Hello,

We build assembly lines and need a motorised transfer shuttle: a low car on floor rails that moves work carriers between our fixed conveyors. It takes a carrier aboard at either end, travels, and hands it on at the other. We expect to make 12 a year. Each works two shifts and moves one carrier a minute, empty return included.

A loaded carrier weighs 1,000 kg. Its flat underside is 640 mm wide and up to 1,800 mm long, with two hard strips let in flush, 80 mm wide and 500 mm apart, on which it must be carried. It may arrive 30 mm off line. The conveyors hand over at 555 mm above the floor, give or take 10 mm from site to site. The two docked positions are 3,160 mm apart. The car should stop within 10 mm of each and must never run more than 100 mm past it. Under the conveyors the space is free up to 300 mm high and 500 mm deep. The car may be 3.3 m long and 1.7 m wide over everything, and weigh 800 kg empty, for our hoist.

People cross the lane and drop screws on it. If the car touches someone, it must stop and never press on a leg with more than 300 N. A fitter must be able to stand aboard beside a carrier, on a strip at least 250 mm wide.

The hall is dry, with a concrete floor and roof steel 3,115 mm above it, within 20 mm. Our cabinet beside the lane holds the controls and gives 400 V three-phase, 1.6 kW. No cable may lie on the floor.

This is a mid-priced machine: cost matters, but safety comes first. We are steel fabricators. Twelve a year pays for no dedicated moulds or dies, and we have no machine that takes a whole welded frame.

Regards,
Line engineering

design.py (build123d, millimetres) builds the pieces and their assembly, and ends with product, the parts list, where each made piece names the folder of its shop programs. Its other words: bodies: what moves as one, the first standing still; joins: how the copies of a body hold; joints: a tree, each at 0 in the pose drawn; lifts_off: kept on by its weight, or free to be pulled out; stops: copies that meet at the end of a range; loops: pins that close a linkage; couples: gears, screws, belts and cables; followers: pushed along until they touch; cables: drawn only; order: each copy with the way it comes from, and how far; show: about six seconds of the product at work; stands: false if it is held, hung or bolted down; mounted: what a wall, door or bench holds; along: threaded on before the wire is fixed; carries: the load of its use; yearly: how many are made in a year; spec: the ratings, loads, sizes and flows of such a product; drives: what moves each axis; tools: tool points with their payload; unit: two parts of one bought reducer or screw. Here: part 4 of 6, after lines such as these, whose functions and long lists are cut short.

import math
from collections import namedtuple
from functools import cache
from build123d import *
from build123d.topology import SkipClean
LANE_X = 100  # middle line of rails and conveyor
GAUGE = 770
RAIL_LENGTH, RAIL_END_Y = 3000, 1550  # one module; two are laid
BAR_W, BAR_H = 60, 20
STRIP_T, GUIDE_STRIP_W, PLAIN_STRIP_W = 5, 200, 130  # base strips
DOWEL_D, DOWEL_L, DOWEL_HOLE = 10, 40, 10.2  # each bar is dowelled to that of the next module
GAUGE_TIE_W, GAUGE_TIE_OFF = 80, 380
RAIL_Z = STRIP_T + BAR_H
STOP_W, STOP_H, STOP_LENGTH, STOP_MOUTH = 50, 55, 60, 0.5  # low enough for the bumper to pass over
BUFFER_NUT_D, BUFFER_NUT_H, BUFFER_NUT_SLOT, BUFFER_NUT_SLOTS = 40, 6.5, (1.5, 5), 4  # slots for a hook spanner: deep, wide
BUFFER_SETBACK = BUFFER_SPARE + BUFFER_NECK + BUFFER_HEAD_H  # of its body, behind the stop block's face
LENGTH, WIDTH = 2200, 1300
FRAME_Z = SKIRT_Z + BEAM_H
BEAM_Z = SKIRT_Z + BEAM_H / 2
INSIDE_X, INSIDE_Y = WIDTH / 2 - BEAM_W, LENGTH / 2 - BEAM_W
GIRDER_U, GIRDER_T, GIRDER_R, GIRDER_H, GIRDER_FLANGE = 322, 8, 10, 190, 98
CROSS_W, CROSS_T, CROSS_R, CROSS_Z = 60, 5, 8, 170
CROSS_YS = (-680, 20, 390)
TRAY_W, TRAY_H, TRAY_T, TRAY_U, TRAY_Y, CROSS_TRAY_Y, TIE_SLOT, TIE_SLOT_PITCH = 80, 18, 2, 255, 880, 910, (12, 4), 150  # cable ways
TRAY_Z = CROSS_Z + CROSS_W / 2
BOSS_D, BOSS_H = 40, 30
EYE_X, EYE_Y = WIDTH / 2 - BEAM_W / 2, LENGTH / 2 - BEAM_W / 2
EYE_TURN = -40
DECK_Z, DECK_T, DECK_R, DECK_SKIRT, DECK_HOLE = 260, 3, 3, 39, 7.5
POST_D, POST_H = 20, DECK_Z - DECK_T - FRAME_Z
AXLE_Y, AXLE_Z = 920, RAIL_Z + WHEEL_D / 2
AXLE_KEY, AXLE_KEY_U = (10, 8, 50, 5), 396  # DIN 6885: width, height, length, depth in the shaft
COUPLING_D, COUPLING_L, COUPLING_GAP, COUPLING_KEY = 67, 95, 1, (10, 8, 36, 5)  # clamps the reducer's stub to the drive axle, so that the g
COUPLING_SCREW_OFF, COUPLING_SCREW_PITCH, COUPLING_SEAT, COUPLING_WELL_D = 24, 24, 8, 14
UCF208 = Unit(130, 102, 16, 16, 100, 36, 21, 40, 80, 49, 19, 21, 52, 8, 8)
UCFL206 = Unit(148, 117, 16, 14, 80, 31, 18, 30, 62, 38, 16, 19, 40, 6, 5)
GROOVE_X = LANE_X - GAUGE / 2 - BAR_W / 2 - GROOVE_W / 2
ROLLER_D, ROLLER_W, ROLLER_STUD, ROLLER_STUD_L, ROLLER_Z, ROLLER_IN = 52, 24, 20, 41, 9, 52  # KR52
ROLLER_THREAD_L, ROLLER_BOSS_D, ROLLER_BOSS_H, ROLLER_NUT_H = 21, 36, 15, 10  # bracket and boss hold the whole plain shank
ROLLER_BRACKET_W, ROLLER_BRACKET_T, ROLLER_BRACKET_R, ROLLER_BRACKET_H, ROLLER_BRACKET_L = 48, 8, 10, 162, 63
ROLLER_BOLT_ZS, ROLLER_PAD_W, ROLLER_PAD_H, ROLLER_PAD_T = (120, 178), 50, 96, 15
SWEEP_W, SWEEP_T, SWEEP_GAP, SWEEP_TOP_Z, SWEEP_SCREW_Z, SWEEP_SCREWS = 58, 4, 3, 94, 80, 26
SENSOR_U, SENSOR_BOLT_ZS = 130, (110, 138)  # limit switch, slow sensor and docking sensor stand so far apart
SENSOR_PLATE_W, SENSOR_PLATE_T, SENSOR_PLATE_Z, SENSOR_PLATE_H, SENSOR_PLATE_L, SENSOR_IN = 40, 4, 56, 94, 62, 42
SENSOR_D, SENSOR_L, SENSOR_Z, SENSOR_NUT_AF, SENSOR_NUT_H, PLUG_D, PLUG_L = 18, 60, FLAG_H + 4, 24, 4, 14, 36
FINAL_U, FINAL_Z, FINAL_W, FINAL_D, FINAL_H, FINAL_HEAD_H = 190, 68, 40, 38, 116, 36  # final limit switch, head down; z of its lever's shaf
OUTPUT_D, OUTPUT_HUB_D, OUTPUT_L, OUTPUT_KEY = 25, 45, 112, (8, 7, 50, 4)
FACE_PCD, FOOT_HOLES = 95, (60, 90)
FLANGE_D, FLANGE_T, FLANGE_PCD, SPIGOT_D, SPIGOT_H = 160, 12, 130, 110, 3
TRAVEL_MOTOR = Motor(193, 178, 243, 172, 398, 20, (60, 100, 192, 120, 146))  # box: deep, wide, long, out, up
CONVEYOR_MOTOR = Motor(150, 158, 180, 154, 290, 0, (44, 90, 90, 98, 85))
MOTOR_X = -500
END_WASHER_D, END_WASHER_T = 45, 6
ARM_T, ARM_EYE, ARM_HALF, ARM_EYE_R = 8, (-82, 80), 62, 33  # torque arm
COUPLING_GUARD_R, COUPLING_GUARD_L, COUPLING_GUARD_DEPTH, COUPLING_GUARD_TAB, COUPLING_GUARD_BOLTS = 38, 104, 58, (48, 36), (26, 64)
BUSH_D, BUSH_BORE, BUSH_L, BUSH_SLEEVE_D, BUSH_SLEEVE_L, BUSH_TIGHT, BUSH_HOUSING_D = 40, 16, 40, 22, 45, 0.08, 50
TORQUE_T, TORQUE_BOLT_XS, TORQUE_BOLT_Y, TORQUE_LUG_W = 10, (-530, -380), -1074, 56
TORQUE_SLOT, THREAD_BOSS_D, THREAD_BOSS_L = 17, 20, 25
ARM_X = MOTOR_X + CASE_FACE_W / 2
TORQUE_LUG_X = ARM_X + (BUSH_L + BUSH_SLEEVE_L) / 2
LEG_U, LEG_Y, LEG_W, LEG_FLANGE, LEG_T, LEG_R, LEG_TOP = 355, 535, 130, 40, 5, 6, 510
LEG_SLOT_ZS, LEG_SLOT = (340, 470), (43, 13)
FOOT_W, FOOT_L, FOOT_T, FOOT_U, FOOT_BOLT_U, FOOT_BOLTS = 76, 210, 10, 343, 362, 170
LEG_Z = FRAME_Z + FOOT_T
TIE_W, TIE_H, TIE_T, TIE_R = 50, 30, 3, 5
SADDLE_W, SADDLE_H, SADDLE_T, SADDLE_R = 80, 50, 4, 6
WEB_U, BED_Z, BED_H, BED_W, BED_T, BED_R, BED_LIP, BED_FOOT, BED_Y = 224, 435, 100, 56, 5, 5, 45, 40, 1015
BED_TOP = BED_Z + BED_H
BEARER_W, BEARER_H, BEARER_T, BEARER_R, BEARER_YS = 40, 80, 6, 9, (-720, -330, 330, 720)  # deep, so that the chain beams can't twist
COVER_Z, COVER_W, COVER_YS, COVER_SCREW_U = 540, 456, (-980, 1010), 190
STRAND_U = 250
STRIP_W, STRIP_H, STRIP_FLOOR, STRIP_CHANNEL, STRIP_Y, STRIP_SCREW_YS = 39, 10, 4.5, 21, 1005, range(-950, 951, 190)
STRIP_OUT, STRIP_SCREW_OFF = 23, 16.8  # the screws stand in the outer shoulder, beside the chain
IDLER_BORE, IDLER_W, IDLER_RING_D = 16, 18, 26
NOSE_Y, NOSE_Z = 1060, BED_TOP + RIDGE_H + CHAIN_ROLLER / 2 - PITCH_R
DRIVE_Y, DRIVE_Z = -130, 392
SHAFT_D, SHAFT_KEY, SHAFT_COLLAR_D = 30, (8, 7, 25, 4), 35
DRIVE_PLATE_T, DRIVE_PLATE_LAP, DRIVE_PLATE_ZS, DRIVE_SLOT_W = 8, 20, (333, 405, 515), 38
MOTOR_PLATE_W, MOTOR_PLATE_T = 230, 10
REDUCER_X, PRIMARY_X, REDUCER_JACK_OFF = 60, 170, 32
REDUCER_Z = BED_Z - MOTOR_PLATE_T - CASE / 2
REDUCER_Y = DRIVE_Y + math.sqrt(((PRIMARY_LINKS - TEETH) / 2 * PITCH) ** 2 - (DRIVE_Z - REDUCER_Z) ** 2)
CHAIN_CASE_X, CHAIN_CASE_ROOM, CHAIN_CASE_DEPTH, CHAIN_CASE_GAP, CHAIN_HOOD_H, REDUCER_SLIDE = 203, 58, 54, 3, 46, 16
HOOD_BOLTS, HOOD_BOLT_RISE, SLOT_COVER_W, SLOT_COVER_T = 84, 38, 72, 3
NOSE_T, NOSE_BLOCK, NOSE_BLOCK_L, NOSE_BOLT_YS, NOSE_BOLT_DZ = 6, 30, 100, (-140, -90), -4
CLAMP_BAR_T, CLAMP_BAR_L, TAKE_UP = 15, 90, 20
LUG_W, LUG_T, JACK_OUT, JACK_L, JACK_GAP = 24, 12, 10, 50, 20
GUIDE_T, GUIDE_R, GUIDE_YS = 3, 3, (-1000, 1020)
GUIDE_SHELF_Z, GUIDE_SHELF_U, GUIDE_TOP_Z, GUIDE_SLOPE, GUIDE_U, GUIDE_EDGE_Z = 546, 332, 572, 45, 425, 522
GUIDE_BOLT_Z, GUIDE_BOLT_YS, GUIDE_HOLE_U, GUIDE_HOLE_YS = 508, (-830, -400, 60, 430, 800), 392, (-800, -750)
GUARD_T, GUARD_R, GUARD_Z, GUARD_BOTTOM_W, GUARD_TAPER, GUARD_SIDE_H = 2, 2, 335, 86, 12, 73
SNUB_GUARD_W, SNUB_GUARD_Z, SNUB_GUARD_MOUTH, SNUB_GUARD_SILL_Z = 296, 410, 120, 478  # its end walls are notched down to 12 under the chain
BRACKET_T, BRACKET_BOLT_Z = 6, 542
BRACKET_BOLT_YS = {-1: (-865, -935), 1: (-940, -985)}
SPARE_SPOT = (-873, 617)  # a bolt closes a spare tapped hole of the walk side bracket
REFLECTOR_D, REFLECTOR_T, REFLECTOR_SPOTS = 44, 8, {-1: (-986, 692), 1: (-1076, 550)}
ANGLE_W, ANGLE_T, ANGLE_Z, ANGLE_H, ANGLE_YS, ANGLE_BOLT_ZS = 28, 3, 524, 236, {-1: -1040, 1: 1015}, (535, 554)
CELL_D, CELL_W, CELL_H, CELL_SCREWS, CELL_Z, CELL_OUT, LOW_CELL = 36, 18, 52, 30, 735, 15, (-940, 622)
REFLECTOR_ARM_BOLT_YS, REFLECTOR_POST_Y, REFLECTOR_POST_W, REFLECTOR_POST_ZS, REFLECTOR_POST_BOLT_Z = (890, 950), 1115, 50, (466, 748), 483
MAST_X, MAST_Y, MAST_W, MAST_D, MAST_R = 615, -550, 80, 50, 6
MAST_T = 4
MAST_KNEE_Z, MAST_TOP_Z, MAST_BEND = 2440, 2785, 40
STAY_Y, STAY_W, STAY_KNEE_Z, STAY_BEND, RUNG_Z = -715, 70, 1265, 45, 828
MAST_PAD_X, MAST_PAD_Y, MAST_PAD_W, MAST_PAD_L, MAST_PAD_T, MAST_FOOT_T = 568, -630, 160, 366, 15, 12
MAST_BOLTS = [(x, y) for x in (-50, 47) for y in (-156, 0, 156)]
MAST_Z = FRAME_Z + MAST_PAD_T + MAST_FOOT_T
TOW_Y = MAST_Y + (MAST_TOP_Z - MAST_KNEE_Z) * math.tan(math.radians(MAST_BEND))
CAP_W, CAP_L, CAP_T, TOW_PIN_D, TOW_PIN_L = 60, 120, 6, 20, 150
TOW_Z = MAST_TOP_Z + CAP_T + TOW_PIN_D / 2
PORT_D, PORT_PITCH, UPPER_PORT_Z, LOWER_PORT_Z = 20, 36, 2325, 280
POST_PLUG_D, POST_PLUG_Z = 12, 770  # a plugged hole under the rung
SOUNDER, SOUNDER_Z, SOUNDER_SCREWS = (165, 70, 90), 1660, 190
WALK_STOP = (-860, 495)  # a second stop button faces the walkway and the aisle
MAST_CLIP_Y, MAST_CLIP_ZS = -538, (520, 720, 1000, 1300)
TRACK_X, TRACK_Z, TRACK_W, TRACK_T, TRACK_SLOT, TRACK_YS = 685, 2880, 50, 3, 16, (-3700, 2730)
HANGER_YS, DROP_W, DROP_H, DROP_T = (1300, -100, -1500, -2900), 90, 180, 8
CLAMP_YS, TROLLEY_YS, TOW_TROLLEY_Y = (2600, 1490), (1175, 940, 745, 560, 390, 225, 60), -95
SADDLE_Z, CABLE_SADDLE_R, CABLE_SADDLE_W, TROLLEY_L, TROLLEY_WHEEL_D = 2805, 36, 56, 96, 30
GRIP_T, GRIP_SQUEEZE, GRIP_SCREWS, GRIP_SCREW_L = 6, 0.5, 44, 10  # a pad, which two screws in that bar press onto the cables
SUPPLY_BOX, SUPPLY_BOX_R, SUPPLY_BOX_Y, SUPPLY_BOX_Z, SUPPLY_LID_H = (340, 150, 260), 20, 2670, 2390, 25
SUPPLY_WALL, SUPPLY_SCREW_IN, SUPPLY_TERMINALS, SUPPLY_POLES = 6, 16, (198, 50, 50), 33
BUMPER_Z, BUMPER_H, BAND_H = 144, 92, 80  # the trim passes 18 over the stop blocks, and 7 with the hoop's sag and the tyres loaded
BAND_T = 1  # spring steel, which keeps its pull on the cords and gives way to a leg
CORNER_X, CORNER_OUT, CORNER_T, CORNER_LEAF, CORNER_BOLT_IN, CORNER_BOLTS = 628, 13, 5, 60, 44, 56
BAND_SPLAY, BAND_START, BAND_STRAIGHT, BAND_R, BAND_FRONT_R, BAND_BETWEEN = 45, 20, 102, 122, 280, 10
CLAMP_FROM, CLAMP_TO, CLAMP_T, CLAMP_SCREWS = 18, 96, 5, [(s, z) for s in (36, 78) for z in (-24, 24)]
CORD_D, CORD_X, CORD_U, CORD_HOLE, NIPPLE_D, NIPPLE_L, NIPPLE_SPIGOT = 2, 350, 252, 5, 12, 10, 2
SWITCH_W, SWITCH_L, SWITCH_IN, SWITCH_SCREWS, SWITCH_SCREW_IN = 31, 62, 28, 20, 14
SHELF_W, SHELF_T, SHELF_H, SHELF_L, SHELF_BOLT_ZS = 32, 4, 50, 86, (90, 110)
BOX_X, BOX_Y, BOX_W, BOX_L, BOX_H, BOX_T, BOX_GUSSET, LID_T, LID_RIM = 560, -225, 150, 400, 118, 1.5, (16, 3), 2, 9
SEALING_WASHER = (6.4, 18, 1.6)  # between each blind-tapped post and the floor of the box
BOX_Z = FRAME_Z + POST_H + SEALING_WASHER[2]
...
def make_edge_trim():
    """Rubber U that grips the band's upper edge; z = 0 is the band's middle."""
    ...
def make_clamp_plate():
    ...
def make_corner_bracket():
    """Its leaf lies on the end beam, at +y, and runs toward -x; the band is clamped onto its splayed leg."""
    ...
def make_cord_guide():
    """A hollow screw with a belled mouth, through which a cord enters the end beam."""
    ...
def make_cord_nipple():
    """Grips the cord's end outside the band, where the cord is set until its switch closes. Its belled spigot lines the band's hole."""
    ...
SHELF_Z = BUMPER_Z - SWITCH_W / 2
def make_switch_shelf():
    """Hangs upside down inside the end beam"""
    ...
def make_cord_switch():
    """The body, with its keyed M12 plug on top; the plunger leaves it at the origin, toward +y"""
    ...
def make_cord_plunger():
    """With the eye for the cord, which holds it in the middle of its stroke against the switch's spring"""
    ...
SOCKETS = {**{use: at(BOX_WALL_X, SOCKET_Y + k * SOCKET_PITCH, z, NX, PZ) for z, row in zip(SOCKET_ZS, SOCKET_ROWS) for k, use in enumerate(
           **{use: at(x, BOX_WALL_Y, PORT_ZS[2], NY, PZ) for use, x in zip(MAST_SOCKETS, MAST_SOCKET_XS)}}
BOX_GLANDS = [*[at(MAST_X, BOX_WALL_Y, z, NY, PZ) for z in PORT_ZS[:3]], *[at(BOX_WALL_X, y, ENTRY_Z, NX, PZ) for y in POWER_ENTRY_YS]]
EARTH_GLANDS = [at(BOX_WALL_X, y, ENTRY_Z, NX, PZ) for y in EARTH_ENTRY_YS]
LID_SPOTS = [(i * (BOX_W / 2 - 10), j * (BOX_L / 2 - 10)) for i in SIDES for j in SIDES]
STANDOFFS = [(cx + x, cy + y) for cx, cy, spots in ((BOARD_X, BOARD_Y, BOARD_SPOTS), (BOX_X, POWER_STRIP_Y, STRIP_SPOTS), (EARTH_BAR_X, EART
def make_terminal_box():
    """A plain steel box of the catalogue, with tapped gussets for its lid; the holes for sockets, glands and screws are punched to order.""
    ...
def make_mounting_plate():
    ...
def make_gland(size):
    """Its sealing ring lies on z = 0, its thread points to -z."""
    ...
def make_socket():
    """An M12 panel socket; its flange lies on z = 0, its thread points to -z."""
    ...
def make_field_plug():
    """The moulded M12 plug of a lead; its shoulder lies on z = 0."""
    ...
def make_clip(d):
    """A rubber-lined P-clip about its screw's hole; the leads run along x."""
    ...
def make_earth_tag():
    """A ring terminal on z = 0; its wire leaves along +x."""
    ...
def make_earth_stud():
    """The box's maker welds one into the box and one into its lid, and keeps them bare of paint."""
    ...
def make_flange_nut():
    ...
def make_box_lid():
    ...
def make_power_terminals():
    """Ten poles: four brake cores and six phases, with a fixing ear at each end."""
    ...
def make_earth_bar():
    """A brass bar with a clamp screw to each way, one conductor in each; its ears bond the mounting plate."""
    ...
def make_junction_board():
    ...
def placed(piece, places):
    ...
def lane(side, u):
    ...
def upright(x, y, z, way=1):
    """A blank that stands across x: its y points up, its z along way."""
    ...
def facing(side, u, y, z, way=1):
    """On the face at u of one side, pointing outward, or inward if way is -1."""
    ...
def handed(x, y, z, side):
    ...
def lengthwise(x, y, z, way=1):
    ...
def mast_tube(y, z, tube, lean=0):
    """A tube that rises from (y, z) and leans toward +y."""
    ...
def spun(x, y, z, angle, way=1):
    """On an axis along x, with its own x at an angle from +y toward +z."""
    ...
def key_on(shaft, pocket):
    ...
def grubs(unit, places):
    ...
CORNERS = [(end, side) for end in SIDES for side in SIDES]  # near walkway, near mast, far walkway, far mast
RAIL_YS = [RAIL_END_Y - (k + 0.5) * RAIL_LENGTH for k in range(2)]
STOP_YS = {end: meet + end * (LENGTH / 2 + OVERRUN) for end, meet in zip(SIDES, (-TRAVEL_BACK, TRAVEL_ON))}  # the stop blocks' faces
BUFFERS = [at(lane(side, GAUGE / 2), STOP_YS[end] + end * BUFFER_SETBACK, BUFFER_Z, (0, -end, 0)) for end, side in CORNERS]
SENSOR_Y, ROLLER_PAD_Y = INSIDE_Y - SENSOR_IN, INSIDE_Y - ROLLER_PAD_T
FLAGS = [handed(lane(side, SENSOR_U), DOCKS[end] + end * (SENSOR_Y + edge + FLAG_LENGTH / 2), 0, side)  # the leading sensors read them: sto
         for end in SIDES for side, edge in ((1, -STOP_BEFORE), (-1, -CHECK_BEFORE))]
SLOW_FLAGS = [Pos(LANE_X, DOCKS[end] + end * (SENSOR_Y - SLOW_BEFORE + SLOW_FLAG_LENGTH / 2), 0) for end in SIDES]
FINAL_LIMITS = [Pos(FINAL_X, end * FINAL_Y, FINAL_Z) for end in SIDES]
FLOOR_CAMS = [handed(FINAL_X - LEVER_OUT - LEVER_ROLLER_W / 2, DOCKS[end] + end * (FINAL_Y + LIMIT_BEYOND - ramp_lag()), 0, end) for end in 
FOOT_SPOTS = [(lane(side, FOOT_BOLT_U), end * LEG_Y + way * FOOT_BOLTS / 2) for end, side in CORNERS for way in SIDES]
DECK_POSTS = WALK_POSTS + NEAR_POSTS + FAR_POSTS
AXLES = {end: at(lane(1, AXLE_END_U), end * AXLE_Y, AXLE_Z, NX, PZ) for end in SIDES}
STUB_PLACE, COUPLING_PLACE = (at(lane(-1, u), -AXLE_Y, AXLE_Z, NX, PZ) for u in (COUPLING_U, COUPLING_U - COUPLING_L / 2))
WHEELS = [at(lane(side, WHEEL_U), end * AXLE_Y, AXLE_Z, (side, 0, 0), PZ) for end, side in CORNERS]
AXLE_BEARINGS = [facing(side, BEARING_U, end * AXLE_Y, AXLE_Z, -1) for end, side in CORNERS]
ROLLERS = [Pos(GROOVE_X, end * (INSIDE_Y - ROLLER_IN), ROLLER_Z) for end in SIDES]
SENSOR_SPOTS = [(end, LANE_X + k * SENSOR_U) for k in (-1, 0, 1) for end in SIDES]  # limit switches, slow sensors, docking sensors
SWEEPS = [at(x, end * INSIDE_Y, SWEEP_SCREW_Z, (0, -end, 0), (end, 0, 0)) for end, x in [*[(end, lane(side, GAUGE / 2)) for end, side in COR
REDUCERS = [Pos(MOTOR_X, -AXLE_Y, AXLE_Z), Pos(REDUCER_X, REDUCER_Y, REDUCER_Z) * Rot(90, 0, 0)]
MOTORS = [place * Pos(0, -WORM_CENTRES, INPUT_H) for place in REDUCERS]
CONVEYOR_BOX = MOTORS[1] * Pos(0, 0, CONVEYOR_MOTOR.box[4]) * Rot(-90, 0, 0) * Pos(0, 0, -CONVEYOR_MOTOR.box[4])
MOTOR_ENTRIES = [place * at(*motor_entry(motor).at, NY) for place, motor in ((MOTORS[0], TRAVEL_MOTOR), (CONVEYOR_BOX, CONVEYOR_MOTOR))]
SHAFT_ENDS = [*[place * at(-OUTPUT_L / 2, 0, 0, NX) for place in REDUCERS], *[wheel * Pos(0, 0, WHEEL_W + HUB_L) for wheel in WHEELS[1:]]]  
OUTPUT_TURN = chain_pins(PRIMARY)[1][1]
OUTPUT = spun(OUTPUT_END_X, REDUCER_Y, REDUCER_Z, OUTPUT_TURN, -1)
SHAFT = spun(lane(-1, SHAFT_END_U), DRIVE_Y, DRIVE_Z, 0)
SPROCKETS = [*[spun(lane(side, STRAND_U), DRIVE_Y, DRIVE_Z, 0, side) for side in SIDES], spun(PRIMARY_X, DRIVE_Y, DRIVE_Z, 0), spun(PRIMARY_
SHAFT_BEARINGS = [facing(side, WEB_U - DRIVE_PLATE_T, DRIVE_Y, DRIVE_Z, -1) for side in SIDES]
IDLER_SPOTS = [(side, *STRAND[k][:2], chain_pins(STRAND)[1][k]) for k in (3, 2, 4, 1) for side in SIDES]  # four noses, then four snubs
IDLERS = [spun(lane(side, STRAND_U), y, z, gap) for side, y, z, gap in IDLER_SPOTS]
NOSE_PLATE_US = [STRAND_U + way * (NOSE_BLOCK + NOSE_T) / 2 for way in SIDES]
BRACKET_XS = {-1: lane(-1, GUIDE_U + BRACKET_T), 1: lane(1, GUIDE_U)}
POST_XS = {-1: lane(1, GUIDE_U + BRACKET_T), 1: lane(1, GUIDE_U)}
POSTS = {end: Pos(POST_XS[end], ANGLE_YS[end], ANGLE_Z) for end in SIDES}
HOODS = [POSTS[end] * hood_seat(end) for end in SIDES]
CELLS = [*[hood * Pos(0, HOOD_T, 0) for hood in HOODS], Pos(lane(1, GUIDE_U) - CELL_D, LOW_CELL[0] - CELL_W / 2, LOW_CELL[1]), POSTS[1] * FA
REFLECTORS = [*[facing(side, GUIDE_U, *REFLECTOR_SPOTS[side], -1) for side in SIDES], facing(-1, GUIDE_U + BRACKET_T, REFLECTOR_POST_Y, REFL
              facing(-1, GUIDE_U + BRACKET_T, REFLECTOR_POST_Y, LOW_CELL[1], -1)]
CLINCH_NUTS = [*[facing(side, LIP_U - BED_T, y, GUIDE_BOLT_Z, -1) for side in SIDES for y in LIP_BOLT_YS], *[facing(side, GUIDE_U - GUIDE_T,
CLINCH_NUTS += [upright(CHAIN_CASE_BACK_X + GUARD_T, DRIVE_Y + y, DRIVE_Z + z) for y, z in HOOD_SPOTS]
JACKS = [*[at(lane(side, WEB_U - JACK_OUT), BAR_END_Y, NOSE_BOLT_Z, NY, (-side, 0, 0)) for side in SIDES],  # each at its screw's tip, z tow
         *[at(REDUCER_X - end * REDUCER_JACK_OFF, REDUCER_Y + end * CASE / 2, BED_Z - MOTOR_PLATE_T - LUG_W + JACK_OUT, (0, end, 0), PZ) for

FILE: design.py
EARTHS = [at(lane(1, BED_EARTH_U), REDUCER_Y, BED_Z - MOTOR_PLATE_T, NZ, NY), at(lane(1, FOOT_BOLT_U), FRAME_EARTH_Y, FRAME_Z, PZ, NY), at(MAST_PAD_X + MAST_EARTH[0], MAST_PAD_Y + MAST_EARTH[1], MAST_Z, PZ, PY)]  # bed, chassis, mast
BANDS = [handed(0, end * (LENGTH / 2 + CORNER_OUT), BUMPER_Z, -end) for end in SIDES]
BAND_CORNERS = [band * Rot(0, flip, 0) * Pos(CORNER_X, 0, 0) for band in BANDS for flip in (0, 180)]
CLAMPS = [corner * Rot(0, 0, BAND_SPLAY - 90) for corner in BAND_CORNERS]
SWITCHES = [handed(lane(side, CORD_U), end * (INSIDE_Y - SWITCH_IN), BUMPER_Z, end) for end, side in CORNERS]
NIPPLES = [at(side * CORD_X, end * (LENGTH / 2 + CORNER_OUT + BAND_FRONT), BUMPER_Z, (0, end, 0)) for end, side in CORNERS]
MAST_FACE_X = MAST_X + MAST_D / 2
STOP_STATIONS = [at(MAST_FACE_X, RUNG_Y, RUNG_Z, PX), facing(-1, GUIDE_U + BRACKET_T, *WALK_STOP)]
GUIDE_CLIPS = [facing(1, LIP_U + GUIDE_T, y, GUIDE_BOLT_Z) for y in GUIDE_BOLT_YS]
MAST_CLIPS = [at(MAST_FACE_X, MAST_CLIP_Y, z, PX, PZ) for z in MAST_CLIP_ZS]  # the first two hold two leads
TRACK_HANGERS = [Pos(TRACK_X, y, TRACK_Z) for y in HANGER_YS]
SADDLE_YS = (*CLAMP_YS, *TROLLEY_YS, TOW_TROLLEY_Y)  # the first end clamp stands over the supply box, and takes the cables' pull off its glands
CABLE_SADDLES = [Pos(TRACK_X, y, SADDLE_Z) for y in SADDLE_YS]
SUPPLY = Pos(TRACK_X, SUPPLY_BOX_Y, SUPPLY_BOX_Z)
SUPPLY_ROW = SUPPLY * Pos(0, SUPPLY_BOX[1] / 2 - SUPPLY_WALL, 0)
SUPPLY_GLANDS = [SUPPLY * at(*bore.at, tuple(-Vector(bore.along))) for bore in SUPPLY_GLAND_TAPS]
PANEL_Z = BOX_Z + BOX_T
EARTH_STUDS = [at(*BOX_STUD, PANEL_Z, PZ, NX), at(*LID_STUD, BOX_Z + BOX_H, NZ, PY)]
EARTH_TAGS = EARTHS + [stud * Pos(0, 0, STUD_COLLAR_H) for stud in EARTH_STUDS]

if __name__ == "__main__":
    assembly = Compound(children=[
        *placed(make_guide_strip(), [lengthwise(GUIDE_STRIP_X, y, STRIP_T / 2) for y in RAIL_YS]),  # Guide strip
        *placed(make_plain_strip(), [lengthwise(lane(1, GAUGE / 2), y, STRIP_T / 2) for y in RAIL_YS]),  # Plain strip
        *placed(make_rail_bar(), [lengthwise(x, y, STRIP_T + BAR_H / 2) for y in RAIL_YS for x in BAR_XS[:2]]),  # Rail bar
        *placed(make_keeper_bar(), [lengthwise(BAR_XS[2], y, STRIP_T + BAR_H / 2) for y in RAIL_YS]),  # Keeper bar
        *placed(make_gauge_tie(), [Pos(sum(GAUGE_TIE_XS) / 2, y + way * GAUGE_TIE_OFF, STRIP_T / 2) for y in RAIL_YS for way in SIDES]),  # Gauge tie
        *placed(make_dowel(), [at(x, RAIL_END_Y - RAIL_LENGTH - DOWEL_L / 2, STRIP_T + BAR_H / 2, PY) for x in BAR_XS]),  # Rail dowel
        *placed(make_stop_block(), [lengthwise(lane(side, GAUGE / 2), STOP_YS[end] + end * STOP_LENGTH / 2, RAIL_Z + STOP_H / 2, -end) for end, side in CORNERS]),  # Stop block
        *placed(make_buffer(), BUFFERS),  # Buffer
        *placed(make_buffer_rod(), BUFFERS),  # Buffer rod
        *placed(make_buffer_nut(), [place * Pos(0, 0, BUFFER_SETBACK - STOP_LENGTH - BUFFER_NUT_H) for place in BUFFERS]),  # Buffer nut
        *placed(make_floor_flag(), FLAGS),  # Floor flag
        *placed(make_slow_flag(), SLOW_FLAGS),  # Slow flag
        *placed(make_floor_cam(), FLOOR_CAMS),  # Floor cam

        *placed(make_side_beam(), [lengthwise(side * EYE_X, 0, BEAM_Z, side) for side in SIDES]),  # Side beam
        Pos(0, -EYE_Y, BEAM_Z) * make_drive_end_beam(),  # Drive end beam-1
        Pos(0, EYE_Y, BEAM_Z) * make_idle_end_beam(),  # Idle end beam-1
        *placed(make_thread_boss(), [Pos(x, TORQUE_BOLT_Y, FRAME_Z - THREAD_BOSS_L) for x in TORQUE_BOLT_XS]),  # Thread boss
        *placed(make_roller_pad(), [at(GROOVE_X, end * INSIDE_Y, ROLLER_PAD_Z, (0, -end, 0), (end, 0, 0)) for end in SIDES]),  # Roller pad
        *placed(make_girder(), [handed(lane(side, GIRDER_U), 0, FRAME_Z, side) for side in SIDES]),  # Girder
        *placed(make_bearing_pad(), [facing(side, GIRDER_U, end * AXLE_Y, AXLE_Z, -1) for end, side in CORNERS]),  # Bearing pad
        *placed(make_cross_member(), [Pos(LANE_X, y, CROSS_Z) for y in CROSS_YS]),  # Cross member
        Pos(lane(1, TRAY_U), 0, TRAY_Z) * make_cable_tray(),  # Cable tray-1
        *placed(make_cross_tray(), [lengthwise(LANE_X, end * CROSS_TRAY_Y, TRAY_Z - TRAY_H) for end in SIDES]),  # Cross tray
        *placed(make_long_outrigger(), [Pos(OUTRIGGERS[-1].length / 2 - INSIDE_X, y, CROSS_Z) for y in CROSS_YS]),  # Long outrigger
        *placed(make_short_outrigger(), [Pos(INSIDE_X - OUTRIGGERS[1].length / 2, y, CROSS_Z) for y in CROSS_YS]),  # Short outrigger
        *placed(make_eye_boss(), [Pos(side * EYE_X, end * EYE_Y, FRAME_Z) for end, side in CORNERS]),  # Eye boss
        *placed(make_deck_post(), [Pos(x, y, FRAME_Z) for x, y in DECK_POSTS + BOX_POSTS]),  # Deck post
        Pos(MAST_PAD_X, MAST_PAD_Y, FRAME_Z) * make_mast_pad(),  # Mast pad-1
        *placed(make_eye_bolt(), [Pos(side * EYE_X, end * EYE_Y, FRAME_Z + BOSS_H) * Rot(0, 0, EYE_TURN) for end, side in CORNERS]),  # Eye bolt
        Pos(*WALKWAY.centre, DECK_Z - DECK_T) * make_walkway(),  # Walkway-1
        Pos(*NEAR_DECK.centre, DECK_Z - DECK_T) * make_near_deck(),  # Near deck-1
        Pos(*FAR_DECK.centre, DECK_Z - DECK_T) * make_far_deck(),  # Far deck-1
        *placed(make_screw("button", 6, 16), [Pos(x, y, DECK_Z) for x, y in DECK_POSTS]),  # Deck screw

        AXLES[-1] * make_drive_axle(),  # Drive axle-1
        AXLES[1] * make_idle_axle(),  # Idle axle-1
        *placed(make_bearing_housing(UCF208), AXLE_BEARINGS),  # Axle bearing
        *placed(make_bearing_ring(UCF208), AXLE_BEARINGS),  # Axle bearing ring
        *placed(make_screw("set", UCF208.grub, UCF208.grub), grubs(UCF208, AXLE_BEARINGS)),  # Axle grub screw
        *placed(make_bolt(14, 30), [place * Pos(x, y, UCF208.flange) for place in AXLE_BEARINGS for x, y in bearing_bolts(UCF208)]),  # Axle bearing bolt
        *placed(make_key(AXLE_KEY), [key_on(AXLES[end], pocket) for end in SIDES for pocket in IDLE_KEYWAYS[::-1]]),  # Wheel key
        *placed(make_wheel_centre(), WHEELS),  # Wheel centre
        *placed(make_tyre(), WHEELS),  # Tyre
        COUPLING_PLACE * make_coupling(),  # Coupling-1
        COUPLING_PLACE * make_coupling_cap(),  # Coupling cap-1
        STUB_PLACE * make_stub_shaft(),  # Stub shaft-1
        *placed(make_key(COUPLING_KEY), [key_on(AXLES[-1], DRIVE_KEYWAYS[2]), key_on(STUB_PLACE, STUB_KEYWAYS[0])]),  # Coupling key
        *placed(make_screw("cap", 8, 25), [COUPLING_PLACE * at(COUPLING_SEAT, y, z, PX) for y, z in COUPLING_SCREWS]),  # Coupling screw
        *placed(make_roller_bracket(), [handed(GROOVE_X, end * ROLLER_PAD_Y, ROLLER_BRACKET_Z, -end) for end in SIDES]),  # Roller bracket
        *placed(make_roller_boss(), [place * Pos(0, 0, ROLLER_W + 1 + ROLLER_BRACKET_T) for place in ROLLERS]),  # Roller boss
        *placed(make_bolt(12, 20), [at(GROOVE_X, end * (ROLLER_PAD_Y - ROLLER_BRACKET_T), z, (0, -end, 0)) for end in SIDES for z in ROLLER_BOLT_ZS]),  # Roller bracket bolt
        *placed(make_roller_stud(), ROLLERS),  # Guide roller stud
        *placed(make_roller_ring(), ROLLERS),  # Guide roller
        *placed(make_nut(ROLLER_STUD, height=ROLLER_NUT_H), [place * Pos(0, 0, ROLLER_W + 1 + ROLLER_BRACKET_T + ROLLER_BOSS_H) for place in ROLLERS]),  # Roller nut
        *placed(make_rail_sweep(), SWEEPS[:4]),  # Rail sweep
        *placed(make_groove_sweep(), SWEEPS[4:]),  # Groove sweep
        *placed(make_bolt(6, 12), [place * Pos(way * SWEEP_SCREWS / 2, 0, SWEEP_T) for place in SWEEPS for way in SIDES]),  # Sweep bolt
        *placed(make_sensor_plate(), [handed(x, end * INSIDE_Y, SENSOR_PLATE_Z, -end) for end, x in SENSOR_SPOTS]),  # Sensor plate
        *placed(make_bolt(6, 12), [at(x, end * (INSIDE_Y - SENSOR_PLATE_T), z, (0, -end, 0)) for end, x in SENSOR_SPOTS for z in SENSOR_BOLT_ZS]),  # Sensor plate bolt
        *placed(make_sensor(), [Pos(x, end * SENSOR_Y, SENSOR_Z) for end, x in SENSOR_SPOTS[:2]]),  # Limit switch
        *placed(make_sensor(), [Pos(x, end * SENSOR_Y, SENSOR_Z) for end, x in SENSOR_SPOTS[2:4]]),  # Slow sensor
        *placed(make_sensor(), [Pos(x, end * SENSOR_Y, SENSOR_Z) for end, x in SENSOR_SPOTS[4:]]),  # Docking sensor
        *placed(make_nut(SENSOR_D, SENSOR_NUT_AF, SENSOR_NUT_H), [Pos(x, end * SENSOR_Y, SENSOR_PLATE_Z + dz) for dz in (SENSOR_PLATE_T, -SENSOR_NUT_H) for end, x in SENSOR_SPOTS]),  # Sensor nut
        *placed(make_final_limit_switch(), FINAL_LIMITS),  # Final limit switch
        *placed(make_final_limit_lever(), FINAL_LIMITS),  # Final limit lever
        *placed(make_screw("cap", 5, 45), [place * at(x, -end * FINAL_D / 2, z, (0, -end, 0)) for end, place in zip(SIDES, FINAL_LIMITS) for x, z in FINAL_SPOTS]),  # Final limit screw

        REDUCERS[0] * (reducer_case := make_reducer_case()),  # Travel reducer-1
        at(MOTOR_X, -AXLE_Y, AXLE_Z, PX, PZ) * make_reducer_wheel(),  # Travel worm wheel-1
        MOTORS[0] * make_reducer_worm(),  # Travel worm-1
        MOTORS[0] * make_motor_frame(TRAVEL_MOTOR),  # Travel motor-1
        MOTORS[0] * make_motor_stator(TRAVEL_MOTOR),  # Travel stator-1
        MOTORS[0] * make_motor_rotor(TRAVEL_MOTOR),  # Travel rotor-1
        MOTORS[0] * make_motor_brake(TRAVEL_MOTOR),  # Travel brake-1
        MOTORS[0] * make_motor_cover(TRAVEL_MOTOR),  # Travel motor cover-1
        MOTORS[0] * Pos(0, 0, TRAVEL_MOTOR.cover_h + TRAVEL_MOTOR.crown) * make_crown_plug(),  # Crown plug-1
        MOTORS[0] * make_motor_box(TRAVEL_MOTOR),  # Travel motor box-1
        REDUCERS[1] * reducer_case,  # Conveyor reducer-1
        spun(REDUCER_X, REDUCER_Y, REDUCER_Z, OUTPUT_TURN) * make_reducer_wheel(),  # Conveyor worm wheel-1
        MOTORS[1] * make_reducer_worm(),  # Conveyor worm-1
        MOTORS[1] * make_motor_frame(CONVEYOR_MOTOR),  # Conveyor motor-1
        MOTORS[1] * make_motor_stator(CONVEYOR_MOTOR),  # Conveyor stator-1
        MOTORS[1] * make_motor_rotor(CONVEYOR_MOTOR),  # Conveyor rotor-1
        MOTORS[1] * make_motor_brake(CONVEYOR_MOTOR),  # Conveyor brake-1
        MOTORS[1] * make_motor_cover(CONVEYOR_MOTOR),  # Conveyor motor cover-1
        CONVEYOR_BOX * make_motor_box(CONVEYOR_MOTOR),  # Conveyor motor box-1
        *placed(make_gland(MOTOR_GLAND), MOTOR_ENTRIES),  # Motor box gland
        *placed(make_bolt(8, 25), [motor * at(x, y, -FLANGE_T, NZ) for motor in MOTORS for x, y in square(FLANGE_PCD)]),  # Motor bolt
        *placed(make_key(OUTPUT_KEY), [key_on(STUB_PLACE, STUB_KEYWAYS[1]), key_on(OUTPUT, OUTPUT_KEYWAYS[1])]),  # Reducer key
        *placed(make_end_washer(), SHAFT_ENDS),  # End washer

        *placed(make_washer(*LOCK_WASHER), [place * Pos(0, 0, END_WASHER_T) for place in SHAFT_ENDS]),  # Lock washer
        *placed(make_bolt(END_THREAD, 25), [place * Pos(0, 0, END_WASHER_T + LOCK_WASHER[2]) for place in SHAFT_ENDS]),  # End bolt
        upright(ARM_X, -AXLE_Y, AXLE_Z) * make_torque_arm(),  # Torque arm-1
        Pos(ARM_X + ARM_T, -AXLE_Y, AXLE_Z + COUPLING_GUARD_R) * make_coupling_guard(),  # Coupling guard-1
        *placed(make_bolt(6, 10), [upright(ARM_X + ARM_T + GUARD_T, y - AXLE_Y, AXLE_Z + z) for y, z in GUARD_SPOTS]),  # Coupling guard bolt
        *placed(make_screw("cap", 8, 20), [upright(ARM_X + ARM_T, y - AXLE_Y, AXLE_Z + z) for y, z in square(FACE_PCD)]),  # Torque arm bolt
        upright(ARM_X, TORQUE_EYE_Y, TORQUE_EYE_Z) * make_bush_housing(),  # Bush housing-1
        upright(ARM_X + BUSH_L / 2, TORQUE_EYE_Y, TORQUE_EYE_Z) * make_torque_bush(),  # Torque bush-1
        Pos(TORQUE_LUG_X, TORQUE_EYE_Y, FRAME_Z) * make_torque_bracket(),  # Torque bracket-1
        upright(TORQUE_LUG_X, TORQUE_EYE_Y, TORQUE_EYE_Z) * make_torque_lug(),  # Torque lug-1
        upright(TORQUE_LUG_X - BUSH_SLEEVE_L, TORQUE_EYE_Y, TORQUE_EYE_Z, -1) * make_bolt(BUSH_BORE, 80),  # Torque bolt-1
        upright(TORQUE_LUG_X + TORQUE_T, TORQUE_EYE_Y, TORQUE_EYE_Z) * make_lock_nut(BUSH_BORE),  # Torque nut-1
        *placed(make_washer(*WASHER[10]), [Pos(x, TORQUE_BOLT_Y, FRAME_Z + TORQUE_T) for x in TORQUE_BOLT_XS]),  # Torque bracket washer
        *placed(make_bolt(10, 25), [Pos(x, TORQUE_BOLT_Y, FRAME_Z + TORQUE_T + WASHER[10][2]) for x in TORQUE_BOLT_XS]),  # Torque bracket bolt

        *placed(make_leg_foot(), [handed(lane(side, FOOT_U), end * LEG_Y, FRAME_Z, side) for end, side in CORNERS]),  # Leg foot
        *placed(make_leg(), [handed(lane(side, LEG_U), end * LEG_Y, LEG_Z, side) for end, side in CORNERS]),  # Leg
        *placed(make_leg_tie(), [Pos(LANE_X, end * LEG_Y, LEG_Z + TIE_H / 2) for end in SIDES]),  # Leg tie
        *placed(make_bolt(12, 35), [Pos(x, y, LEG_Z) for x, y in FOOT_SPOTS]),  # Foot bolt
        *placed(make_lock_nut(12), [at(x, y, FRAME_Z - GIRDER_T, NZ) for x, y in FOOT_SPOTS]),  # Foot nut
        Pos(lane(-1, WEB_U), 0, BED_Z) * make_walk_side_beam(),  # Walk side beam-1
        Pos(lane(1, WEB_U), 0, BED_Z) * make_mast_side_beam(),  # Mast side beam-1
        *placed(make_bearer(), [Pos(LANE_X, y, COVER_Z - BEARER_H / 2) for y in BEARER_YS]),  # Bearer
        *placed(make_saddle(), [Pos(LANE_X, end * LEG_Y, BED_Z - SADDLE_H / 2) for end in SIDES]),  # Saddle
        *placed(make_hanger(), [facing(side, SADDLE.length / 2, end * LEG_Y, LEG_SLOT_ZS[0]) for end, side in CORNERS]),  # Hanger
        *placed(make_washer(*WASHER[12]), [facing(side, LEG_U, end * LEG_Y, z) for end, side in CORNERS for z in LEG_SLOT_ZS]),  # Leg washer
        *placed(make_bolt(12, 20), [facing(side, LEG_U + WASHER[12][2], end * LEG_Y, z) for end, side in CORNERS for z in LEG_SLOT_ZS]),  # Leg bolt
        *placed(make_drive_plate(), [facing(side, WEB_U, DRIVE_Y, DRIVE_Z, -1) for side in SIDES]),  # Drive plate
        Pos(LANE_X, REDUCER_Y, BED_Z - MOTOR_PLATE_T) * make_motor_plate(),  # Motor plate-1
        *placed(make_washer(*WASHER[8]), [Pos(LANE_X + x, REDUCER_Y + y, BED_Z) for x, y in REDUCER_SPOTS]),  # Reducer washer
        *placed(make_bolt(8, 25), [Pos(LANE_X + x, REDUCER_Y + y, BED_Z + WASHER[8][2]) for x, y in REDUCER_SPOTS]),  # Reducer bolt
        SHAFT * make_cross_shaft(),  # Cross shaft-1
        OUTPUT * make_output_shaft(),  # Output shaft-1
        *placed(make_bearing_housing(UCFL206), SHAFT_BEARINGS),  # Shaft bearing
        *placed(make_bearing_ring(UCFL206), SHAFT_BEARINGS),  # Shaft bearing ring
        *placed(make_screw("set", UCFL206.grub, UCFL206.grub), grubs(UCFL206, SHAFT_BEARINGS)),  # Shaft grub screw
        *placed(make_bolt(14, 40), [place * at(x, y, -DRIVE_PLATE_T, NZ) for place in SHAFT_BEARINGS for x, y in bearing_bolts(UCFL206)]),  # Shaft bearing bolt
        *placed(make_lock_nut(14), [place * Pos(x, y, UCFL206.flange) for place in SHAFT_BEARINGS for x, y in bearing_bolts(UCFL206)]),  # Shaft bearing nut
        *placed(make_key(SHAFT_KEY), [*[key_on(SHAFT, pocket) for pocket in CROSS_KEYWAYS], key_on(OUTPUT, OUTPUT_KEYWAYS[0])]),  # Sprocket key
        *placed(make_sprocket(), SPROCKETS),  # Sprocket
        *placed(make_screw("set", 6, 10), [place * at(key_top(SHAFT_KEY, SHAFT_D) - 0.3 + 10, 0, SPROCKET_SCREW_Z, PX) for place in SPROCKETS]),  # Sprocket set screw
        upright(PRIMARY_X, DRIVE_Y, DRIVE_Z) * make_chain(PRIMARY),  # Primary chain-1
        upright(CHAIN_CASE_X, DRIVE_Y, DRIVE_Z) * make_chain_case(),  # Chain case-1
        upright(CHAIN_CASE_BACK_X, DRIVE_Y, DRIVE_Z) * make_chain_case_back(),  # Chain case back-1
        Pos(CHAIN_CASE_BACK_X, CHAIN_HOOD_YS[1], COVER_Z - BEARER_H) * make_chain_hood(),  # Chain hood-1
        upright(CHAIN_CASE_BACK_X - CHAIN_CASE_GAP - SLOT_COVER_T, REDUCER_Y, REDUCER_Z) * make_slot_cover(),  # Slot cover-1
        *placed(make_bolt(6, 10), [upright(CHAIN_CASE_BACK_X - GUARD_T, DRIVE_Y + y, DRIVE_Z + z, -1) for y, z in HOOD_SPOTS]),  # Hood bolt
        *placed(make_bolt(6, 12), [at(LANE_X + x, REDUCER_Y + y, BED_Z - MOTOR_PLATE_T - GUARD_T, NZ) for x, y in CHAIN_CASE_SPOTS + BACK_SPOTS]),  # Chain case bolt
        *placed(make_chain(STRAND), [upright(lane(side, STRAND_U), DRIVE_Y, DRIVE_Z) for side in SIDES]),  # Carrying chain
        *placed(make_idler(), IDLERS),  # Idler
        *placed(make_idler_ring(), IDLERS),  # Idler ring
        *placed(make_nose_plate(), [upright(lane(side, u) - end * NOSE_T / 2, NOSE_YS[end], NOSE_Z, end) for end, side in CORNERS for u in NOSE_PLATE_US]),  # Nose plate
        *placed(make_nose_block(), [upright(lane(side, STRAND_U), NOSE_YS[end] + end * NOSE_BLOCK_Y, NOSE_BOLT_Z) for end, side in CORNERS]),  # Nose block
        *placed(make_nose_spacer(), [upright(lane(side, STRAND_U) + way * IDLER_W / 2, y, z, way) for side, y, z, _ in IDLER_SPOTS[:4] for way in SIDES]),  # Nose spacer
        *placed(make_snub_spacer(), [facing(side, WEB_U + BED_T, y, z) for side, y, z, _ in IDLER_SPOTS[4:]]),  # Snub spacer
        *placed(make_bolt(IDLER_BORE, 65), [facing(side, NOSE_PLATE_US[1] + NOSE_T / 2 if k < 4 else STRAND_U + IDLER_W / 2, y, z) for k, (side, y, z, _) in enumerate(IDLER_SPOTS)]),  # Idler bolt
        *placed(make_lock_nut(IDLER_BORE), [facing(side, WEB_U + BED_T if k < 4 else WEB_U - DRIVE_PLATE_T, y, z, -1) for k, (side, y, z, _) in enumerate(IDLER_SPOTS)]),  # Idler nut
        *placed(make_clamp_bar(), [facing(side, WEB_U - CLAMP_BAR_T / 2, NOSE_YS[end] + end * NOSE_BLOCK_Y, NOSE_BOLT_Z) for end, side in CORNERS]),  # Clamp bar
        *placed(make_bolt(10, 45), [facing(side, WEB_U - CLAMP_BAR_T, NOSE_YS[end] + end * y, NOSE_BOLT_Z, -1) for end, side in CORNERS for y in NOSE_BOLT_YS]),  # Nose bolt
        *placed(make_jack_lug(), [jack * Pos(LUG_W / 2 - JACK_OUT, 0, JACK_GAP + LUG_T / 2) for jack in JACKS]),  # Jack lug
        *placed(make_bolt(8, JACK_L), [jack * Pos(0, 0, JACK_L) for jack in JACKS]),  # Jack screw
        *placed(make_nut(8), [jack * Pos(0, 0, JACK_GAP + LUG_T) for jack in JACKS]),  # Jack nut
        *placed(make_wear_strip(), [lengthwise(lane(side, STRAND_U), 0, BED_TOP, -side) for side in SIDES]),  # Wear strip
        *placed(make_screw("sunk", 4, 16), [Pos(lane(side, STRAND_U + STRIP_SCREW_OFF), y, BED_TOP + STRIP_H) for side in SIDES for y in STRIP_SCREW_YS]),  # Strip screw
        *placed(make_return_shoe(), [Pos(lane(side, STRAND_U), y, BED_Z + BED_T) for side in SIDES for y in SHOE_YS]),  # Return shoe
        *placed(make_bolt(6, 25), [at(lane(side, STRAND_U), y, BED_Z, NZ) for side in SIDES for y in SHOE_BOLT_YS]),  # Shoe bolt
        Pos(*COVER.centre, COVER_Z) * make_centre_cover(),  # Centre cover-1
        *placed(make_screw("button", 6, 10), [Pos(x, y, COVER_Z + DECK_T) for x, y in COVER_SCREWS]),  # Cover screw
        Pos(lane(-1, LIP_U), 0, GUIDE_SHELF_Z) * make_walk_side_guide(),  # Walk side guide-1
        Pos(lane(1, LIP_U), 0, GUIDE_SHELF_Z) * make_mast_side_guide(),  # Mast side guide-1
        *placed(make_clinch_nut(), CLINCH_NUTS),  # Clinch nut
        *placed(make_bolt(6, 16), [facing(side, LIP_U + GUIDE_T + CLIP_T * (side > 0), y, GUIDE_BOLT_Z) for side in SIDES for y in GUIDE_BOLT_YS]),  # Guide bolt
        *placed(make_snub_guard(), [facing(side, LIP_U + GUIDE_T, DRIVE_Y, SNUB_GUARD_Z + GUARD_T + GUARD_R) for side in SIDES]),  # Snub guard
        *placed(make_guard(), [facing(side, LIP_U + GUIDE_T + GUARD_T, DRIVE_Y, GUARD_Z + GUARD_T + GUARD_R) for side in SIDES]),  # Guard
        *placed(make_bolt(6, 20), [facing(side, LIP_U + GUIDE_T + 2 * GUARD_T, y, GUIDE_BOLT_Z) for side in SIDES for y in LIP_BOLT_YS[-2:]]),  # Guard bolt
        upright(BRACKET_XS[-1], -NOSE_Y, BRACKET_BOLT_Z) * make_walk_side_bracket(),  # Walk side bracket-1
        upright(BRACKET_XS[1], -NOSE_Y, BRACKET_BOLT_Z) * make_mast_side_bracket(),  # Mast side bracket-1
        upright(BRACKET_XS[-1], REFLECTOR_POST_Y, REFLECTOR_POST_BOLT_Z) * make_reflector_arm(),  # Reflector arm-1
        upright(BRACKET_XS[-1] - BRACKET_T, REFLECTOR_POST_Y, REFLECTOR_POST_BOLT_Z) * make_reflector_post(),  # Reflector post-1
        *placed(make_bolt(6, 16), [facing(side, GUIDE_U + BRACKET_T, y, BRACKET_BOLT_Z) for side, ys in (*BRACKET_BOLT_YS.items(), (-1, REFLECTOR_ARM_BOLT_YS)) for y in ys]),  # Bracket bolt
        facing(-1, GUIDE_U + BRACKET_T, *SPARE_SPOT) * make_bolt(6, 10),  # Spare bolt-1
        *placed(make_bolt(6, 12), [facing(-1, GUIDE_U + 2 * BRACKET_T, REFLECTOR_POST_Y + bore.at[0], REFLECTOR_POST_BOLT_Z) for bore in REFLECTOR_ARM_BORES]),  # Reflector post bolt
        *placed(make_reflector(), REFLECTORS),  # Reflector
        *placed(make_screw("button", 5, 14), [place * Pos(0, 0, REFLECTOR_T) for place in REFLECTORS]),  # Reflector screw
        POSTS[-1] * make_near_cell_post(),  # Near cell post-1
        POSTS[1] * make_far_cell_post(),  # Far cell post-1
        *placed(make_bolt(6, 10), [upright(POST_XS[end] + ANGLE_T, ANGLE_YS[end] - end * ANGLE_BOLT_IN, z) for end in SIDES for z in ANGLE_BOLT_ZS]),  # Cell post bolt
        *placed(make_cell_hood(), HOODS),  # Cell hood
        *placed(make_photocell(), CELLS),  # Photocell
        *placed(make_screw("cap", 4, 14), [*[hood * at(CELL_OUT, -ANGLE_T, way * CELL_SCREWS / 2, NY) for hood in HOODS for way in SIDES], *[facing(1, GUIDE_U + BRACKET_T, LOW_CELL[0], LOW_CELL[1] + way * CELL_SCREWS / 2) for way in SIDES]]),  # Cell screw
        *placed(make_screw("cap", 4, 12), [CELLS[3] * at(CELL_OUT, -ANGLE_T, way * CELL_SCREWS / 2, NY) for way in SIDES]),  # Low cell screw

        Pos(MAST_PAD_X, MAST_PAD_Y, MAST_Z - MAST_FOOT_T) * make_mast_foot(),  # Mast foot-1
        mast_tube(MAST_Y, MAST_Z, LONG_POST) * make_long_post(),  # Long post-1
        mast_tube(MAST_Y, MAST_KNEE_Z, MAST_ARM, MAST_BEND) * make_mast_arm(),  # Mast arm-1
        mast_tube(STAY_Y, MAST_Z, SHORT_POST) * make_short_post(),  # Short post-1
        mast_tube(STAY_Y, STAY_KNEE_Z, MAST_BRACE, STAY_BEND) * make_mast_brace(),  # Mast brace-1
        upright(MAST_X, RUNG_Y, RUNG_Z) * make_rung(),  # Rung-1
        Pos(MAST_X, TOW_Y, MAST_TOP_Z) * make_mast_cap(),  # Mast cap-1
        at(MAST_X - CAP_W / 2, TOW_Y, TOW_Z, PX) * make_tow_pin(),  # Tow pin-1
        *placed(make_bolt(12, 25), [Pos(MAST_PAD_X + x, MAST_PAD_Y + y, MAST_Z) for x, y in MAST_BOLTS]),  # Mast bolt
        *placed(make_grommet(PORT_D, MAST_T), [at(MAST_X, MAST_Y + MAST_W / 2, z, PY) for z in PORT_ZS[:3]]),  # Grommet
        at(MAST_X, MAST_Y - MAST_W / 2, POST_PLUG_Z, NY) * make_grommet(POST_PLUG_D, MAST_T, blind=True),  # Post plug-1
        at(MAST_FACE_X, MAST_Y, SOUNDER_Z, PX, PZ) * make_sounder(),  # Sounder-1
        *placed(make_screw("cap", 4, 8), [upright(MAST_FACE_X + 3, MAST_Y, SOUNDER_Z + way * SOUNDER_SCREWS / 2) for way in SIDES]),  # Sounder screw
        *placed(make_stop_station(), STOP_STATIONS),  # Emergency stop
        *placed(make_screw("cap", 4, 8), [place * Pos(x, y, 3) for place in STOP_STATIONS for x, y in STOP_SPOTS]),  # Stop screw
        *placed(make_clip(2 * LEAD_D), GUIDE_CLIPS + MAST_CLIPS[:2]),  # Large clip
        *placed(make_clip(LEAD_D), MAST_CLIPS[2:]),  # Small clip
        *placed(make_bolt(6, 10), [place * Pos(0, 0, CLIP_T) for place in MAST_CLIPS]),  # Clip bolt

        Pos(TRACK_X, sum(TRACK_YS) / 2, TRACK_Z) * make_track(),  # Festoon track-1
        *placed(make_track_hanger(), TRACK_HANGERS),  # Track hanger
        *placed(make_track_clamp(), TRACK_HANGERS),  # Track clamp
        *placed(make_bolt(10, 35), [place * at(-DROP_T / 2, y, z, NX) for place in TRACK_HANGERS for y, z in DROP_SPOTS]),  # Hanger bolt
        *placed(make_washer(*WASHER[10]), [place * at(1.5 * DROP_T, y, z, PX) for place in TRACK_HANGERS for y, z in DROP_SPOTS]),  # Hanger washer
        *placed(make_lock_nut(10), [place * at(1.5 * DROP_T + WASHER[10][2], y, z, PX) for place in TRACK_HANGERS for y, z in DROP_SPOTS]),  # Hanger nut
        *placed(make_trolley(fixed=True), CABLE_SADDLES[:2]),  # End clamp
        *placed(make_trolley(), CABLE_SADDLES[2:-1]),  # Cable trolley
        CABLE_SADDLES[-1] * make_trolley(tow=TOW_TROLLEY_Y - TOW_Y),  # Tow trolley-1
        *placed(make_cable_grip(), CABLE_SADDLES),  # Cable grip
        *placed(make_bolt(6, GRIP_SCREW_L), [place * Pos(way * GRIP_SCREWS / 2, 0, GRIP_R + GRIP_T + GRIP_SCREW_L) for place in CABLE_SADDLES for way in SIDES]),  # Grip screw
        SUPPLY * make_supply_box(),  # Supply box-1
        SUPPLY * make_supply_strap(),  # Supply strap-1
        SUPPLY_ROW * make_supply_terminals(),  # Supply terminals-1
        *placed(make_gland(GLAND), SUPPLY_GLANDS),  # Supply gland
        SUPPLY * make_supply_lid(),  # Supply lid-1
        *placed(make_screw("cap", 6, 30), [SUPPLY * at(x, SUPPLY_WALL - SUPPLY_BOX[1] / 2, z, NY) for x, z in SUPPLY_SPOTS]),  # Supply lid screw

        *placed(make_corner_bracket(), BAND_CORNERS),  # Corner bracket
        *placed(make_bolt(6, 12), [corner * at(-CORNER_BOLT_IN, CORNER_OUT - CORNER_T, way * CORNER_BOLTS / 2, NY) for corner in BAND_CORNERS for way in SIDES]),  # Corner bolt
        *placed(make_bumper_band(), BANDS),  # Bumper band
        *placed(make_edge_trim(), [band * Rot(0, flip, 0) for band in BANDS for flip in (0, 180)]),  # Edge trim
        *placed(make_clamp_plate(), [clamp * at(0, BAND_T / 2, 0, PY) for clamp in CLAMPS]),  # Clamp plate
        *placed(make_screw("button", 6, 20), [clamp * at(s, BAND_T / 2 + CLAMP_T, z, PY) for clamp in CLAMPS for s, z in CLAMP_SCREWS]),  # Clamp screw
        *placed(make_lock_nut(6), [clamp * at(s, -BAND_T / 2 - CORNER_T, z, NY) for clamp in CLAMPS for s, z in CLAMP_SCREWS]),  # Clamp nut

        *placed(make_cord_nipple(), NIPPLES),  # Cord nipple
        *placed(make_cord_guide(), [at(lane(side, CORD_U), end * LENGTH / 2, BUMPER_Z, (0, end, 0)) for end, side in CORNERS]),  # Cord guide
        *placed(make_switch_shelf(), [at(lane(side, CORD_U), end * INSIDE_Y, SHELF_Z, NZ, (end, 0, 0)) for end, side in CORNERS]),  # Switch shelf
        *placed(make_bolt(6, 12), [at(lane(side, CORD_U), end * (INSIDE_Y - SHELF_T), z, (0, -end, 0)) for end, side in CORNERS for z in SHELF_BOLT_ZS]),  # Shelf bolt
        *placed(make_cord_switch(), SWITCHES),  # Cord switch
        *placed(make_cord_plunger(), SWITCHES),  # Cord plunger
        *placed(make_screw("cap", 4, 35), [place * Pos(way * SWITCH_SCREWS / 2, -SWITCH_SCREW_IN, SWITCH_W / 2) for place in SWITCHES for way in SIDES]),  # Switch screw

        Pos(BOX_X, BOX_Y, BOX_Z) * make_terminal_box(),  # Terminal box-1
        Pos(BOX_X, BOX_Y, PANEL_Z) * make_mounting_plate(),  # Mounting plate-1
        *placed(make_washer(3, STANDOFF_D, STANDOFF_L), [Pos(x, y, PANEL_Z) for x, y in STANDOFFS]),  # Standoff
        *placed(make_washer(*SEALING_WASHER), [Pos(x, y, FRAME_Z + POST_H) for x, y in BOX_POSTS]),  # Sealing washer
        *placed(make_screw("button", 6, 16), [Pos(x, y, PANEL_Z + PANEL_T) for x, y in BOX_POSTS]),  # Box screw
        *placed(make_gland(GLAND), [*BOX_GLANDS[:3], *[at(MAST_X, MAST_Y + MAST_W / 2, z, PY) for z in PORT_ZS[3:]]]),  # Cable gland
        *placed(make_gland(MOTOR_GLAND), BOX_GLANDS[3:]),  # Motor gland
        *placed(make_nut(GLAND.d, *GLAND.nut), [place * Pos(0, 0, -BOX_T - GLAND.nut[1]) for place in BOX_GLANDS]),  # Gland nut
        *placed(make_gland(SMALL_GLAND), EARTH_GLANDS),  # Earth gland
        *placed(make_nut(SMALL_GLAND.d, *SMALL_GLAND.nut), [place * Pos(0, 0, -BOX_T - SMALL_GLAND.nut[1]) for place in EARTH_GLANDS]),  # Earth gland nut
        *placed(make_socket(), SOCKETS.values()),  # Socket
        *placed(make_nut(SOCKET_D, *SOCKET_NUT), [place * Pos(0, 0, -BOX_T - SOCKET_NUT[1]) for place in SOCKETS.values()]),  # Socket nut
        *placed(make_field_plug(), [place * Pos(0, 0, SOCKET_H) for place in SOCKETS.values()]),  # Lead plug
        *placed(make_earth_stud(), EARTH_STUDS),  # Earth stud
        *placed(make_earth_tag(), EARTH_TAGS),  # Earth tag
        *placed(make_bolt(6, 10), [place * Pos(0, 0, TAG_T) for place in EARTHS]),  # Earth bolt
        *placed(make_flange_nut(), [stud * Pos(0, 0, STUD_COLLAR_H + TAG_T) for stud in EARTH_STUDS]),  # Earth nut
        Pos(BOARD_X, BOARD_Y, BOARD_Z) * make_junction_board(),  # Junction board-1
        Pos(BOX_X, POWER_STRIP_Y, BOARD_Z) * make_power_terminals(),  # Power terminals-1
        Pos(EARTH_BAR_X, EARTH_BAR_Y, BOARD_Z) * make_earth_bar(),  # Earth bar-1
        *placed(make_screw("cap", 3, 10), [Pos(x, y, BOARD_Z + (BOARD_T if k < len(BOARD_SPOTS) else 3)) for k, (x, y) in enumerate(STANDOFFS)]),  # Board screw
        Pos(BOX_X, BOX_Y, BOX_Z + BOX_H) * make_box_lid(),  # Box lid-1
        *placed(make_screw("cap", 4, 8), [Pos(BOX_X + x, BOX_Y + y, BOX_Z + BOX_H + LID_T) for x, y in LID_SPOTS]),  # Lid screw
    ])


# ---------------------------------------------------------------- The product

def each(name, *numbers):
    """Copies by name: each("Leg", 4) is all four; each("Leg", 2, 3) runs from the second to the third."""
    first, last = (1, *numbers)[-2:]
    return [f"{name}-{k}" for k in range(first, last + 1)]


def made(name, material, finish, **more):
    return {name: {"folder": name.lower().replace(" ", "_"), "material": material, "finish": finish, **more}}


def bought(name, what, material, finish, grams, **more):
    return {name: {"bought": what, "material": material, "finish": finish, "grams": grams, **more}}


def thread(male, d, start, end, pitch=None):
    return {"male": male, "d": d, "pitch": pitch or COARSE[d], "from": list(start), "to": list(end)}


def tapped(bores, pitch=None):
    return [thread(False, b.d, b.at, Vector(b.at) + Vector(b.along) * b.depth, pitch) for b in bores]


S235, S355, C45, TREAD_STEEL, SPRING_STEEL = "mild steel S235", "structural steel S355", "steel C45", "galvanised steel DX51D", "spring steel"
ORANGE, GREY, DARK, YELLOW, ZINC, BLACK = "#f2541b paint", "#7b8083 paint", "#3f4244 paint", "#e0a010 paint", "zinc steel", "blackened steel"
FINISHES = {
    ORANGE: ["Side beam", "Drive end beam", "Idle end beam", "Cable tray", "Cross tray", "Thread boss", "Roller pad", "Girder", "Bearing pad", "Cross member", "Long outrigger", "Short outrigger", "Eye boss", "Deck post", "Mast pad",
             "Chain hood", "Slot cover", "Leg foot", "Leg", "Leg tie", "Walk side beam", "Mast side beam", "Bearer", "Saddle", "Hanger", "Drive plate", "Motor plate", "Jack lug",
             "Walk side guide", "Mast side guide", "Reflector arm", "Cell hood", "Mast foot", "Long post", "Mast arm", "Short post", "Mast brace", "Rung", "Mast cap", "Tow pin"],
    GREY: ["Walk side bracket", "Mast side bracket", "Reflector post", "Near cell post", "Far cell post", "Corner bracket", "Clamp plate"],
    DARK: ["Torque arm", "Bush housing", "Coupling guard", "Snub guard", "Nose plate", "Nose block", "Guide strip", "Plain strip", "Gauge tie", "Keeper bar", "Rail bar", "Floor flag", "Slow flag", "Floor cam"],
    YELLOW: ["Guard", "Chain case", "Chain case back"],
    ZINC: ["Roller bracket", "Roller boss", "Rail sweep", "Groove sweep", "Sensor plate", "Switch shelf", "Mounting plate", "End washer", "Nose spacer", "Snub spacer", "Clamp bar"],
}
